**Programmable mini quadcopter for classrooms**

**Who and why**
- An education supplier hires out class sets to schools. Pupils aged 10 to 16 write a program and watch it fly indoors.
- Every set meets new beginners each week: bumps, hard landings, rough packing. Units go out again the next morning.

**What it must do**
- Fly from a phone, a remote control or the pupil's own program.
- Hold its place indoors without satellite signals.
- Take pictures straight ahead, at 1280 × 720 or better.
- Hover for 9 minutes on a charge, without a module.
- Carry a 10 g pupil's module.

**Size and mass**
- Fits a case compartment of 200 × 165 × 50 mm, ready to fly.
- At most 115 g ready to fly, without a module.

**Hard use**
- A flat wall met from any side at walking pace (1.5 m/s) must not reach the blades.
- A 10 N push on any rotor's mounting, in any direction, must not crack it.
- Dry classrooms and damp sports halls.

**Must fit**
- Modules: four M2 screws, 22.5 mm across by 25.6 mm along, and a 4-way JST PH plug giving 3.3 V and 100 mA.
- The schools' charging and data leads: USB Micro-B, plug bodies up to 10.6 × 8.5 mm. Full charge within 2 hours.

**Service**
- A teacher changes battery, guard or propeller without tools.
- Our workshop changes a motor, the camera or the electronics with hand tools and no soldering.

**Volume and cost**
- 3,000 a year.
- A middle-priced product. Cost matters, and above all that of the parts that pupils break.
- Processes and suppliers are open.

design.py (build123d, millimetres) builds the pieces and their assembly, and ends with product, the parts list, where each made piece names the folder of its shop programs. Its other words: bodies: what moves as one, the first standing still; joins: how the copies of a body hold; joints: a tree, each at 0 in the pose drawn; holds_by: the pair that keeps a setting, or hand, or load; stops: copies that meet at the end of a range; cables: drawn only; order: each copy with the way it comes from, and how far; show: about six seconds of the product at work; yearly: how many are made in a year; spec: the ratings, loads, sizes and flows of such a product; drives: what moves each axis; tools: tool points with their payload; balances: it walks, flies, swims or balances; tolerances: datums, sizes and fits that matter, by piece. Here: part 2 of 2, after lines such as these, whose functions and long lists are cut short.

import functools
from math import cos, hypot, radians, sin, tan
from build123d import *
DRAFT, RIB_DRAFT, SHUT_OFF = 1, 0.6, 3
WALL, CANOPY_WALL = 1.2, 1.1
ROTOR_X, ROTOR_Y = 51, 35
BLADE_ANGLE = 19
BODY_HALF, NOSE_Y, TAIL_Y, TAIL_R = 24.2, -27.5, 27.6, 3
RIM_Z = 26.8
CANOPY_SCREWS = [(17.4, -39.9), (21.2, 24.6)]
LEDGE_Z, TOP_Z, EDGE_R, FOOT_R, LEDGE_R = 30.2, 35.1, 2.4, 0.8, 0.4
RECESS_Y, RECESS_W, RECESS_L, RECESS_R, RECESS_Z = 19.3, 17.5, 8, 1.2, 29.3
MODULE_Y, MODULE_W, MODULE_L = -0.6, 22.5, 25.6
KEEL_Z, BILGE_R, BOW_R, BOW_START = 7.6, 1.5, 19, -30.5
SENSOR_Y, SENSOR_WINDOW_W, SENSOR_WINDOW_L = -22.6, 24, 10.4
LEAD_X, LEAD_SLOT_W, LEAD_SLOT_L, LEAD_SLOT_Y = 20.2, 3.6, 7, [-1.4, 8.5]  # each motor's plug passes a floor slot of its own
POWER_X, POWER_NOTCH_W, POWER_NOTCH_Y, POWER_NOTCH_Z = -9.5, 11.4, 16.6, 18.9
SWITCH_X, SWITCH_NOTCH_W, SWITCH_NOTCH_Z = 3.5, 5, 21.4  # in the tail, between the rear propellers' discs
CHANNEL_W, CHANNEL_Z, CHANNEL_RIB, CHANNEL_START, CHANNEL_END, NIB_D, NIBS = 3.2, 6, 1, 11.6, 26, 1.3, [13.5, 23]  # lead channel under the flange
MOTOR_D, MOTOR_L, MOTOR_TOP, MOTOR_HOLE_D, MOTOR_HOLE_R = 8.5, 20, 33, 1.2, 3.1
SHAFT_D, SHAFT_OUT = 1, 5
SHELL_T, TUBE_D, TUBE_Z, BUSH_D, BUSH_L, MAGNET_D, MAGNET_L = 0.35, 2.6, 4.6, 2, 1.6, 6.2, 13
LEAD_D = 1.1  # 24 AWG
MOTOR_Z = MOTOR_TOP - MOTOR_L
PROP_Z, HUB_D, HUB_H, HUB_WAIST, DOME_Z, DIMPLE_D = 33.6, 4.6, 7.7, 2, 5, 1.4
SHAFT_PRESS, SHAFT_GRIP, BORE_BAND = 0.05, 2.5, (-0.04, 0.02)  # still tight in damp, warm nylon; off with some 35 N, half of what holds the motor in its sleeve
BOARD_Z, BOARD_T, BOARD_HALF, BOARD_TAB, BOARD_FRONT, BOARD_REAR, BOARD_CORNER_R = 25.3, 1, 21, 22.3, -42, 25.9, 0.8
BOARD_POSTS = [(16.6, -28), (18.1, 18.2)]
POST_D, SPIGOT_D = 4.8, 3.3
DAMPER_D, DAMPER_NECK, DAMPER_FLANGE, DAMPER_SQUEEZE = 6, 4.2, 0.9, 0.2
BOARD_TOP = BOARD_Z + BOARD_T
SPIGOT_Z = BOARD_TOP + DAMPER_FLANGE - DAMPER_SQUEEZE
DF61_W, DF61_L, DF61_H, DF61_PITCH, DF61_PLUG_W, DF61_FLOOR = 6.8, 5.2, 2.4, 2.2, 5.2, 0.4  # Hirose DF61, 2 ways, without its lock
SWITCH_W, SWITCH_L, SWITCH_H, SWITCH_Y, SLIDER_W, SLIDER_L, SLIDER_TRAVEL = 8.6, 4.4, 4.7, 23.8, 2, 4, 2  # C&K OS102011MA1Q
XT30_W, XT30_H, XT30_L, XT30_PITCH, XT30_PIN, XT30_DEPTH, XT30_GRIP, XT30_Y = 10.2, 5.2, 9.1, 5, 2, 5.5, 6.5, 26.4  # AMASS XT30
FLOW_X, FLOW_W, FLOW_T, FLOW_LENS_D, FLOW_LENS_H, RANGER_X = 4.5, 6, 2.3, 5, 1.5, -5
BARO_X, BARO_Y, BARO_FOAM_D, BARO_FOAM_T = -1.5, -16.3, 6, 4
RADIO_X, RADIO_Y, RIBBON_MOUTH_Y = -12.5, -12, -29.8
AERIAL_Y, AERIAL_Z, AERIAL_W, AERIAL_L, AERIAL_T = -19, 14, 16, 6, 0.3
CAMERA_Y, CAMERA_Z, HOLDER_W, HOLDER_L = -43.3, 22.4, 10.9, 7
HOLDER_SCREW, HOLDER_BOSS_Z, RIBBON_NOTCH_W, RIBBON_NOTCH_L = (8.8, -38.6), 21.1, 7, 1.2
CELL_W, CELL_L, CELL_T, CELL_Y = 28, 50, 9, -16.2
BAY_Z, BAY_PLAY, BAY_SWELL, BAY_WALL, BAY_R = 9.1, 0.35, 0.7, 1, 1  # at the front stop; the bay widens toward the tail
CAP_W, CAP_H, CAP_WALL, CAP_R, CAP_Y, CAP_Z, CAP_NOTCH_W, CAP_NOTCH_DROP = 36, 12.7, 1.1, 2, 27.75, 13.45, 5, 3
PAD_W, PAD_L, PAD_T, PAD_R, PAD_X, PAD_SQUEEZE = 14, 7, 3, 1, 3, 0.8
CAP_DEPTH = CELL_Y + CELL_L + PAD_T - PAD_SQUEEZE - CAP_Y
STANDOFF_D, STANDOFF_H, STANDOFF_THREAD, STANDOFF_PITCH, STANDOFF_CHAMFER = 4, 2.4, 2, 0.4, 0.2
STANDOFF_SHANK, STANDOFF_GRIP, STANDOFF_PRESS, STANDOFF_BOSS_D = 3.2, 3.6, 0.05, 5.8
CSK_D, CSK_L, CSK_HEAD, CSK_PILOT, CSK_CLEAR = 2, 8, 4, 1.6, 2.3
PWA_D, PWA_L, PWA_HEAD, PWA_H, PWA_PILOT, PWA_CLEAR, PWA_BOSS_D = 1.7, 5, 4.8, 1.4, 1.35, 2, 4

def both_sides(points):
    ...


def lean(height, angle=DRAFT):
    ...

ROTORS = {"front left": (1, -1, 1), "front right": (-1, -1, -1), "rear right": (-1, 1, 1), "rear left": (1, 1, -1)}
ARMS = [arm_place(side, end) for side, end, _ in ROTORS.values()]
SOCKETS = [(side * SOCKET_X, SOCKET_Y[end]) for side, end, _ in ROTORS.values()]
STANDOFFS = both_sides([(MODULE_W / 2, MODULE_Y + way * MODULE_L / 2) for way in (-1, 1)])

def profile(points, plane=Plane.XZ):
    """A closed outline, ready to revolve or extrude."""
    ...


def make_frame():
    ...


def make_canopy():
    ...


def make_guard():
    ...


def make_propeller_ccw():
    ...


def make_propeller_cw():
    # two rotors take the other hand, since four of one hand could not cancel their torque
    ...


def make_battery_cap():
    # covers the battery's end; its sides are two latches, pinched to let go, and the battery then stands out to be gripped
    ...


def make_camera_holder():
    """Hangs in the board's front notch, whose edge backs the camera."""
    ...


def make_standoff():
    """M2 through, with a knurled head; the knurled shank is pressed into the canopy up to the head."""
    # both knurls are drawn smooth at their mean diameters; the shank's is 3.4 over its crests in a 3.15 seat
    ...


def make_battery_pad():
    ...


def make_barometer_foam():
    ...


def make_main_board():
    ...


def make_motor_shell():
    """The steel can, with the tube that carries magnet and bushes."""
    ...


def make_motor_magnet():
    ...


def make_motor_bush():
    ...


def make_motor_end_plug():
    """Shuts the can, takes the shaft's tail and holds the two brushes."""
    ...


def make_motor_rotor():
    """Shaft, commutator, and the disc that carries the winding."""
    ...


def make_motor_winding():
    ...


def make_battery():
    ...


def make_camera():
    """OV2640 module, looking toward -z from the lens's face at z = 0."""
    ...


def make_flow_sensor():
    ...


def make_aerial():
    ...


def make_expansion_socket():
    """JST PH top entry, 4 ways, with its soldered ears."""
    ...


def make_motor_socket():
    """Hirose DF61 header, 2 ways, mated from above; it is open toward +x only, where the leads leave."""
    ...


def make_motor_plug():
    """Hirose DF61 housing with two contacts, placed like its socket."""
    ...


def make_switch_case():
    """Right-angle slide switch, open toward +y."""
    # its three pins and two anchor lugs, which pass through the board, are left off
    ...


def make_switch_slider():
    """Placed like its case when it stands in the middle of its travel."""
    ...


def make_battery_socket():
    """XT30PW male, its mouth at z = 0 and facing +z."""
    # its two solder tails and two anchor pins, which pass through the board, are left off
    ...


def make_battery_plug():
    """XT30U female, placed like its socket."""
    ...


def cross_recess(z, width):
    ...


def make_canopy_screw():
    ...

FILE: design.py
def make_washer_head_screw():
    shank = PWA_D / 2
    with BuildPart() as screw:
        revolve(profile([(0, PWA_H), (1.2, PWA_H), (1.6, PWA_H - 0.4), (1.6, 0.4), (PWA_HEAD / 2, 0.4), (PWA_HEAD / 2, 0), (shank, 0),
                         (shank, 0.7 - PWA_L), (shank / 2, -PWA_L), (0, -PWA_L)]), Axis.Z)
        add(cross_recess(PWA_H, 1.9), mode=Mode.SUBTRACT)
    return screw.part


def make_board_damper():
    """A grommet; its groove lies from z = 0 to the board's thickness."""
    flange, neck, bore, top = DAMPER_D / 2, DAMPER_NECK / 2, SPIGOT_D / 2 - 0.05, BOARD_T + DAMPER_FLANGE
    with BuildPart() as damper:
        revolve(profile([(bore, -DAMPER_FLANGE), (flange, -DAMPER_FLANGE), (flange, 0), (neck, 0), (neck, BOARD_T), (flange, BOARD_T), (flange, top), (bore, top)]), Axis.Z)
    return damper.part


UNDER_BOARD = Pos(Z=BOARD_Z) * Rot(Y=180)
MOTOR_PORTS = [Location((x, y, BOARD_TOP), (0, 0, 0 if x > 0 else 180)) for x, y in SOCKETS]
POWER_PLACE = Pos(POWER_X, XT30_Y, BOARD_Z - XT30_H / 2) * Rot(X=-90)
SWITCH_PLACE = Pos(SWITCH_X, SWITCH_Y) * UNDER_BOARD
CAP_PLACE = Pos(0, CAP_Y, CAP_Z) * Rot(X=-90)
CELL_PLACE = Pos(0, CELL_Y + lean(1, RIB_DRAFT), BAY_Z) * Rot(X=-RIB_DRAFT)
AERIAL_PLACE = Pos(WALL - BODY_HALF + lean(RIM_Z - AERIAL_Z, RIB_DRAFT), AERIAL_Y, AERIAL_Z) * Rot(Y=90 - RIB_DRAFT) * Rot(Z=90)
MOTORS = [arm * Pos(Z=MOTOR_Z) for arm in ARMS]
HUBS = {way: [Location((side * ROTOR_X, end * ROTOR_Y, PROP_Z), (0, 0, BLADE_ANGLE)) for side, end, hand in ROTORS.values() if hand == way] for way in (1, -1)}
WASHER_SCREWS = [*[Pos(x, y, BOARD_TOP) for x, y in both_sides([HOLDER_SCREW])], *[Pos(x, y, SPIGOT_Z) for x, y in both_sides(BOARD_POSTS)]]

if __name__ == "__main__":
    assembly = Compound(children=[
        Location() * make_frame(),  # Frame-1
        Location() * make_canopy(),  # Canopy-1
        CAP_PLACE * make_battery_cap(),  # Battery cap-1
        Location() * make_camera_holder(),  # Camera holder-1
        *[arm * make_guard() for arm in ARMS],  # Guard
        *[hub * make_propeller_ccw() for hub in HUBS[1]],  # Propeller CCW
        *[hub * make_propeller_cw() for hub in HUBS[-1]],  # Propeller CW
        *[motor * make_motor_shell() for motor in MOTORS],  # Motor shell
        *[motor * make_motor_magnet() for motor in MOTORS],  # Motor magnet
        *[motor * Pos(Z=z) * make_motor_bush() for motor in MOTORS for z in (TUBE_Z, MOTOR_L - BUSH_L)],  # Motor bush
        *[motor * make_motor_end_plug() for motor in MOTORS],  # Motor end plug
        *[motor * make_motor_rotor() for motor in MOTORS],  # Motor rotor
        *[motor * make_motor_winding() for motor in MOTORS],  # Motor winding
        Pos(Z=BOARD_Z) * make_main_board(),  # Main board-1
        *[Pos(x, y, BOARD_Z) * make_board_damper() for x, y in both_sides(BOARD_POSTS)],  # Board damper
        *[port * make_motor_socket() for port in MOTOR_PORTS],  # Motor socket
        *[port * make_motor_plug() for port in MOTOR_PORTS],  # Motor plug
        POWER_PLACE * make_battery_socket(),  # Battery socket-1
        POWER_PLACE * make_battery_plug(),  # Battery plug-1
        SWITCH_PLACE * make_switch_case(),  # Switch case-1
        SWITCH_PLACE * Pos(SLIDER_TRAVEL / 2) * make_switch_slider(),  # Switch slider-1
        Pos(0, RECESS_Y, BOARD_TOP) * make_expansion_socket(),  # Expansion socket-1
        Pos(FLOW_X, SENSOR_Y) * UNDER_BOARD * make_flow_sensor(),  # Flow sensor-1
        Pos(0, CAMERA_Y, CAMERA_Z) * Rot(X=-90) * make_camera(),  # Camera-1
        Pos(BARO_X, BARO_Y, BOARD_TOP) * make_barometer_foam(),  # Barometer foam-1
        AERIAL_PLACE * make_aerial(),  # Antenna-1
        CELL_PLACE * make_battery(),  # Battery-1
        CAP_PLACE * Pos(PAD_X, 0, CAP_DEPTH - PAD_T) * make_battery_pad(),  # Battery pad-1
        *[Pos(x, y, TOP_Z) * make_standoff() for x, y in STANDOFFS],  # Standoff
        *[Pos(x, y, LEDGE_Z) * make_canopy_screw() for x, y in both_sides(CANOPY_SCREWS)],  # Canopy screw
        *[place * make_washer_head_screw() for place in WASHER_SCREWS],  # Washer head screw
    ])


def copies(name, first, last):
    return [f"{name}-{number}" for number in range(first, last + 1)]


def motor_parts(n):
    return [f"Motor shell-{n}", f"Motor magnet-{n}", *copies("Motor bush", 2 * n - 1, 2 * n), f"Motor end plug-{n}", f"Motor rotor-{n}", f"Motor winding-{n}"]


def motor_lead(n, pole):
    """One core from the end plug, through the foot, the channel and the floor's slot, and up past the board's waist into its plug."""
    side, _, hand = list(ROTORS.values())[n]
    arm, (x, y), low, bend, down, up = ARMS[n], SOCKETS[n], KEEL_Z - 0.75, 3 * LEAD_D, (0, 0, -1), (0, 0, 1)
    inward = (arm * Pos(-1)).position - arm.position
    on_arm = lambda along, z: (arm * Pos(-along, pole * LEAD_D / 2, z)).position
    slot, level = Vector(side * LEAD_X, y + pole * side * DF61_PITCH / 2, low), BOARD_TOP + (DF61_FLOOR + DF61_H) / 2
    toward = (slot - on_arm(CHANNEL_END, low)).normalized()
    points = [(on_arm(0, MOTOR_Z), down), (on_arm(0, low + bend), down), (on_arm(bend, low), inward), (on_arm(CHANNEL_END, low), inward),
              (slot - toward * 4 - (0, 0, 1.4), toward), (slot + (0, 0, 2.6), up), ((slot.X, slot.Y, level - bend), up), ((x + side * DF61_L / 2, slot.Y, level), (-side, 0, 0))]
    colour = {(-1, 1): "red", (-1, -1): "blue", (1, 1): "white", (1, -1): "black"}[hand, pole]
    return {"d": LEAD_D, "finish": f"{colour} rubber", "through": [["frame", list(at), list(way)] for at, way in points]}


def battery_lead(pole):
    """From the battery's end, through the cap's notch and round into the plug."""
    near, far, low, high, back = POWER_X + pole * 1.1, POWER_X + pole * XT30_PITCH / 2, CAP_Z - 1.7, BOARD_Z - XT30_H / 2, CAP_Y + CAP_DEPTH + CAP_WALL
    points = [((near, CELL_Y + CELL_L, low), (0, 1, 0)), ((near, back, low), (0, 1, 0)), (((near + far) / 2, back + 6, low + 6), (0, 0, 1)),
              ((far, back, high + 0.8), (0, -1, -0.2)), ((far, XT30_Y + XT30_GRIP, high), (0, -1, 0))]
    return {"d": 2, "finish": "red rubber" if pole > 0 else "black rubber", "through": [["frame", list(at), list(way)] for at, way in points]}


RIBBON = [(CAMERA_Y + HOLDER_L - 0.2, 0.3, (0, 1)), (CAMERA_Y + HOLDER_L - 0.2, 1.2, (0, 1)), (-35, 2.7, (1, 0)), (-31.3, 0.8, (1, 0)), (RIBBON_MOUTH_Y, 0.8, (1, 0))]
AERIAL_LEAD = [((-22.1, AERIAL_Y + 4, AERIAL_Z), (0, 1, 0)), ((-22.1, -7, AERIAL_Z + 7), (0, 0.2, 1)), ((-22.1, -6, BOARD_TOP + 1.5), (0, 0, 1)),
               ((-19.6, -6, BOARD_TOP + 4), (1, 0, 0)), ((RADIO_X - 4.5, RADIO_Y + 6, BOARD_TOP + 2.9), (1, 0, -0.6))]
MOTOR = "8520 coreless brushed DC motor 3.7 V 3.3 A, 12000 rpm/V, 1 mm shaft, with leads"
SWITCH = "C&K OS102011MA1Q right-angle slide switch SPDT"
WHITE, ORANGE, UP = "#eeedee plastic", "#ea7c40 plastic", [0, 0, 1]
PROPELLERS = [f"Propeller {'CCW' if hand > 0 else 'CW'}-{n // 2 + 1}" for n, (_, _, hand) in enumerate(ROTORS.values())]

product = {
    "name": "Programmable classroom quadcopter",
    "yearly": 3000,
    "pieces": {
        "Frame": {"folder": "frame", "material": "PC-ABS", "finish": WHITE},
        "Canopy": {"folder": "canopy", "material": "ABS", "finish": "#514dd6 plastic"},
        "Battery cap": {"folder": "battery_cap", "material": "PC-ABS", "finish": WHITE},
        "Camera holder": {"folder": "camera_holder", "material": "ABS", "finish": "#505054 plastic"},
        "Guard": {"folder": "guard", "material": "PC-ABS", "finish": WHITE},
        "Propeller CCW": {"folder": "propeller_ccw", "material": "PA6", "finish": ORANGE},
        "Propeller CW": {"folder": "propeller_cw", "material": "PA6", "finish": ORANGE},
        "Main board": {"folder": "main_board", "material": "FR4", "finish": "#1c1f1d plastic"},
        "Standoff": {"folder": "standoff", "material": "brass C360", "finish": "#85858a nickel",
                     "threads": [{"male": False, "d": STANDOFF_THREAD, "pitch": STANDOFF_PITCH, "from": [0, 0, STANDOFF_H], "to": [0, 0, -STANDOFF_GRIP]}]},
        "Battery pad": {"folder": "battery_pad", "material": "foam", "finish": "black foam"},  # soft open-cell polyurethane, which presses with some 2 N
        "Barometer foam": {"folder": "barometer_foam", "material": "foam", "finish": "black foam"},
        "Motor shell": {"bought": MOTOR, "material": "steel", "finish": "#dcdcde nickel", "grams": 1.6},
        "Motor magnet": {"bought": MOTOR, "material": "steel", "finish": "nickel", "grams": 2.3},
        "Motor bush": {"bought": MOTOR, "material": "sintered bronze", "finish": "bronze", "grams": 0.03},
        "Motor end plug": {"bought": MOTOR, "material": "PBT-GF30", "finish": "black plastic", "grams": 0.2},
        "Motor rotor": {"bought": MOTOR, "material": "steel", "finish": "steel", "grams": 0.25},
        "Motor winding": {"bought": MOTOR, "material": "copper", "finish": "copper", "grams": 0.6},
        # the pack's own protection circuit is the craft's fuse and reads the thermistor; only the two power leads come out
        "Battery": {"bought": "lithium polymer battery 1S 3.7 V 1.1 Ah 20C with protection circuit and thermistor", "finish": "aluminium", "grams": 25},
        "Battery plug": {"bought": "XT30U female plug 15 A", "material": "PA6", "finish": "#e8b820 plastic", "grams": 1},
        "Battery socket": {"bought": "XT30PW male board socket 15 A", "material": "PA6", "finish": "#e8b820 plastic", "grams": 1.1},
        "Motor socket": {"bought": "Hirose DF61-2P-2.2V header, 2 ways, 5 A", "material": "PA6", "finish": "#e9e4d4 plastic", "grams": 0.08},
        "Motor plug": {"bought": "Hirose DF61-2S-2.2C plug with contacts, 5 A", "material": "PA6", "finish": "#e9e4d4 plastic", "grams": 0.08},
        "Switch case": {"bought": SWITCH, "finish": "nickel", "grams": 0.45},
        "Switch slider": {"bought": SWITCH, "material": "PA6", "finish": "black plastic", "grams": 0.08},
        "Expansion socket": {"bought": "JST PH header B4B-PH-SM4-TB, 4 ways, 2 A", "material": "PA6", "finish": "#737880 plastic", "grams": 0.4},
        "Flow sensor": {"bought": "PMW3901 optical flow sensor with lens", "finish": "black plastic", "grams": 0.2},
        "Camera": {"bought": "OV2640 camera module 1600 x 1200 with lens and 24-way ribbon", "finish": "black plastic", "grams": 0.6},
        "Antenna": {"bought": "2.4 GHz self-adhesive foil antenna with MHF3 coaxial lead", "finish": "black plastic", "grams": 0.3},
        "Board damper": {"bought": "silicone anti-vibration grommet for 1 mm boards", "material": "silicone", "finish": "#3a6fd0 rubber", "grams": 0.06},
        "Canopy screw": {"bought": "countersunk thread-forming screw for plastics 2 x 8, cross recess", "material": "steel", "finish": "#6c6c70 nickel",
                         "threads": [{"male": True, "d": CSK_D, "pitch": -0.8, "from": [0, 0, -1.2], "to": [0, 0, -CSK_L]}]},
        "Washer head screw": {"bought": "washer head thread-forming screw for plastics 1.7 x 5, cross recess", "material": "steel", "finish": "zinc steel",
                              "threads": [{"male": True, "d": PWA_D, "pitch": -0.6, "from": [0, 0, 0], "to": [0, 0, -PWA_L]}]},
    },
    "tolerances": {name: {"features": [{"at": [0, 0, MOTOR_TOP + SHAFT_OUT - PROP_Z - SHAFT_GRIP / 2], "size": list(BORE_BAND)}]} for name in ("Propeller CCW", "Propeller CW")},
    "bodies": {"frame": ["Frame-1"], "slider": ["Switch slider-1"],
               **{f"{name} rotor": [f"Motor rotor-{n + 1}", f"Motor winding-{n + 1}", PROPELLERS[n]] for n, name in enumerate(ROTORS)}},
    "joins": [
        *[[shell, "Frame-1", "press"] for shell in copies("Motor shell", 1, 4)],
        *[[guard, "Frame-1", "snap"] for guard in copies("Guard", 1, 4)],  # the collar also sits tight on the sleeve's taper
        *[[propeller, rotor, "press"] for propeller, rotor in zip(PROPELLERS, copies("Motor rotor", 1, 4))],
        *[[standoff, "Canopy-1", "press"] for standoff in copies("Standoff", 1, 4)],
        *[[part, "Main board-1", "solder"] for part in [*copies("Motor socket", 1, 4), "Battery socket-1", "Switch case-1", "Expansion socket-1", "Flow sensor-1"]],
        # plugs are held by the friction of their contacts and pull out by hand
        *[[plug, socket, "press"] for plug, socket in zip(copies("Motor plug", 1, 4), copies("Motor socket", 1, 4))],
        ["Battery plug-1", "Battery socket-1", "press"],
        # pad and antenna are self-adhesive; the foam has three dots of glue at its rim and lies pressed over the barometer
        ["Barometer foam-1", "Main board-1", "glue"], ["Battery pad-1", "Battery cap-1", "glue"], ["Antenna-1", "Frame-1", "glue"],
        ["Battery cap-1", "Frame-1", "snap"], ["Camera-1", "Camera holder-1", "press"],
    ],
    # each rotor's axis points the way that it turns; the switch stands at off
    "joints": [*[{"name": name, "type": "hinge", "on": "frame", "moves": f"{name} rotor", "at": [side * ROTOR_X, end * ROTOR_Y, MOTOR_TOP], "axis": [0, 0, hand]}
                 for name, (side, end, hand) in ROTORS.items()],
               {"name": "power", "type": "slide", "on": "frame", "moves": "slider", "at": [SWITCH_X, SWITCH_Y, BOARD_Z - SWITCH_H / 2], "axis": [1, 0, 0],
                "range": [0, SLIDER_TRAVEL], "holds_by": ["Switch slider-1", "Switch case-1"]}],
    "stops": [{"joint": "power", "at": end, "between": ["Switch slider-1", "Switch case-1"]} for end in (0, SLIDER_TRAVEL)],
    # The winding has 0.8 mN m/A and 0.33 ohm; a propeller takes 2.5 mN m for 36 g at 23,000 rpm. Hover takes 2.2 A at 19,400 rpm, and 2.45 A with the payload.
    # After 35 milliohms in the pack and 40 in each stage, full throttle lifts 180 g on a full cell, 153 g at 3.7 V and 142 g at 3.5 V.
    "drives": [{"joint": name, "by": [f"Motor shell-{n + 1}", f"Motor rotor-{n + 1}"], "rated": 0.002, "peak": 0.003, "speed": 30000 * 6, "brake": False}
               for n, name in enumerate(ROTORS)],
    "tools": [{"on": "Canopy-1", "at": [0, MODULE_Y, TOP_Z], "payload_kg": 0.01}],
    "balances": True,
    # VBAT: the cell, 3.0 to 4.2 V, 6.5 A in hover, 16.5 A at full throttle on a full cell and 18.7 A at most, through the battery leads and the XT30 (J1, 15 A, 30 A in bursts)
    # VBUS: 5 V from the USB socket (J6) to the charger U13: 0.87 A into the cell with SW1 off (some 1.5 hours, light D6), 0.1 A with SW1 on
    # VSYS: from VBUS through D7, or else from the cell through Q5, 0.9 A at most
    # +3V0: step-down converter U1 from VSYS, 2 A, switched by SW1; it gives 0.9 A, and 2.8 V from a cell at 3.0. Flight processor and sensors take 0.15 A and work down to 2.7 V
    # +3V3: step-up converter U19 from +3V0, 1 A, steady however the cell sags; the radio takes 0.35 A
    # +2V8: U8 from VSYS, and +1V2: U9 from +3V0, 60 mA, for the camera; +1V8: U10 from +3V0, 10 mA, for the flow sensor
    # Expansion socket (J8): +3V3, 100 mA through the switch U14, which holds a short to 0.2 A and reports it
    # Motors: low-side MOSFETs Q1 to Q4 (21 A), sockets J2 to J5 (5 A), and a pair of leads under each arm. U15 to U18 read each shunt and end the pulse
    # at 4.5 A, whatever the program does; the flight processor reads the currents and disarms when a rotor stays blocked for 0.3 s
    # Camera: its ribbon to J7 and the radio processor U3. Antenna: its coaxial lead to U3. All other sensors sit on the board
    # Stop: the remote's stop command, SW1 at the tail or a reset takes the drive off the gates, and their pull-downs cut the motors
    "cables": [
        *[motor_lead(n, pole) for n in range(4) for pole in (1, -1)],
        battery_lead(1), battery_lead(-1),
        # the camera's ribbon, 6 wide at its neck and 12.5 at its tail above the board, and the antenna's lead
        {"d": 0.15, "finish": "#c9781e plastic", "through": [["frame", [0, y, BOARD_TOP + z], [0, *way]] for y, z, way in RIBBON]},
        {"d": 0.8, "finish": "black rubber", "through": [["frame", list(at), list(way)] for at, way in AERIAL_LEAD]},
    ],
    "order": [
        {"put": ["Frame-1"]},
        {"put": ["Antenna-1"], "path": [[3, 0, 0], [0, 0, 20]]},
        # each motor's plug hangs ahead of it and drops through the sleeve; the leads are then pressed into the channel and led up through the floor
        *[{"put": motor_parts(n), "from": UP, "travel": 15} for n in range(1, 5)],
        {"group": "board", "steps": [
            {"put": ["Main board-1"]},
            {"put": ["Battery socket-1", "Flow sensor-1"], "from": [0, 0, -1], "travel": 12},
            {"put": ["Switch case-1", "Switch slider-1"], "from": [0, 0, -1], "travel": 12},
            {"put": [*copies("Motor socket", 1, 4), "Expansion socket-1", "Barometer foam-1"], "from": UP, "travel": 12},
            {"put": copies("Board damper", 1, 4), "from": UP, "travel": 8},
            {"group": "camera", "steps": [{"put": ["Camera holder-1"]}, {"put": ["Camera-1"], "from": [0, 1, 0], "travel": 12}]},
            # the camera slides into the notch from the nose, which feeds its ribbon's tail straight into the open socket; the socket's flap is then shut
            {"put": ["@camera"], "from": [0, -1, 0], "travel": 12},
            {"put": copies("Washer head screw", 1, 2), "from": UP, "travel": 10}]},
        {"put": ["@board"], "from": UP, "travel": 25},
        {"put": copies("Washer head screw", 3, 6), "from": UP, "travel": 12},
        # the motors' plugs and the antenna's are pressed on from above, in the open
        {"put": copies("Motor plug", 1, 4), "from": UP, "travel": 10},
        {"group": "lid", "steps": [{"put": ["Canopy-1"]}, {"put": copies("Standoff", 1, 4), "from": UP, "travel": 8}]},
        {"put": ["@lid"], "from": UP, "travel": 15},
        {"put": copies("Canopy screw", 1, 4), "from": UP, "travel": 15},
        {"put": copies("Guard", 1, 4), "from": UP, "travel": 35},
        {"put": PROPELLERS, "from": UP, "travel": 10},
        {"put": ["Battery-1"], "from": [0, 1, -lean(1, RIB_DRAFT)], "travel": 50},
        {"group": "cap", "steps": [{"put": ["Battery cap-1"]}, {"put": ["Battery pad-1"], "from": [0, -1, 0], "travel": 15}]},
        {"put": ["@cap"], "from": [0, 1, 0], "travel": 15},
        {"put": ["Battery plug-1"], "from": [0, 1, 0], "travel": 12},
    ],
    "show": [{"move": {"power": SLIDER_TRAVEL}, "seconds": 0.4},
             *[{"move": dict(zip(ROTORS, turns)), "seconds": 1.5, "steady": True}
               for turns in ((360, 360, 360, 360), (1440, 1440, 1440, 1440), (2880, 2160, 2880, 2160), (3600, 2880, 4320, 3600))]],
    "spec": {"size": [180, 148, 45], "grams": 100, "volts": 3.7, "watts": 24, "run_hours": 0.15, "mates": [["Standoff-1", "M2"]]},
}
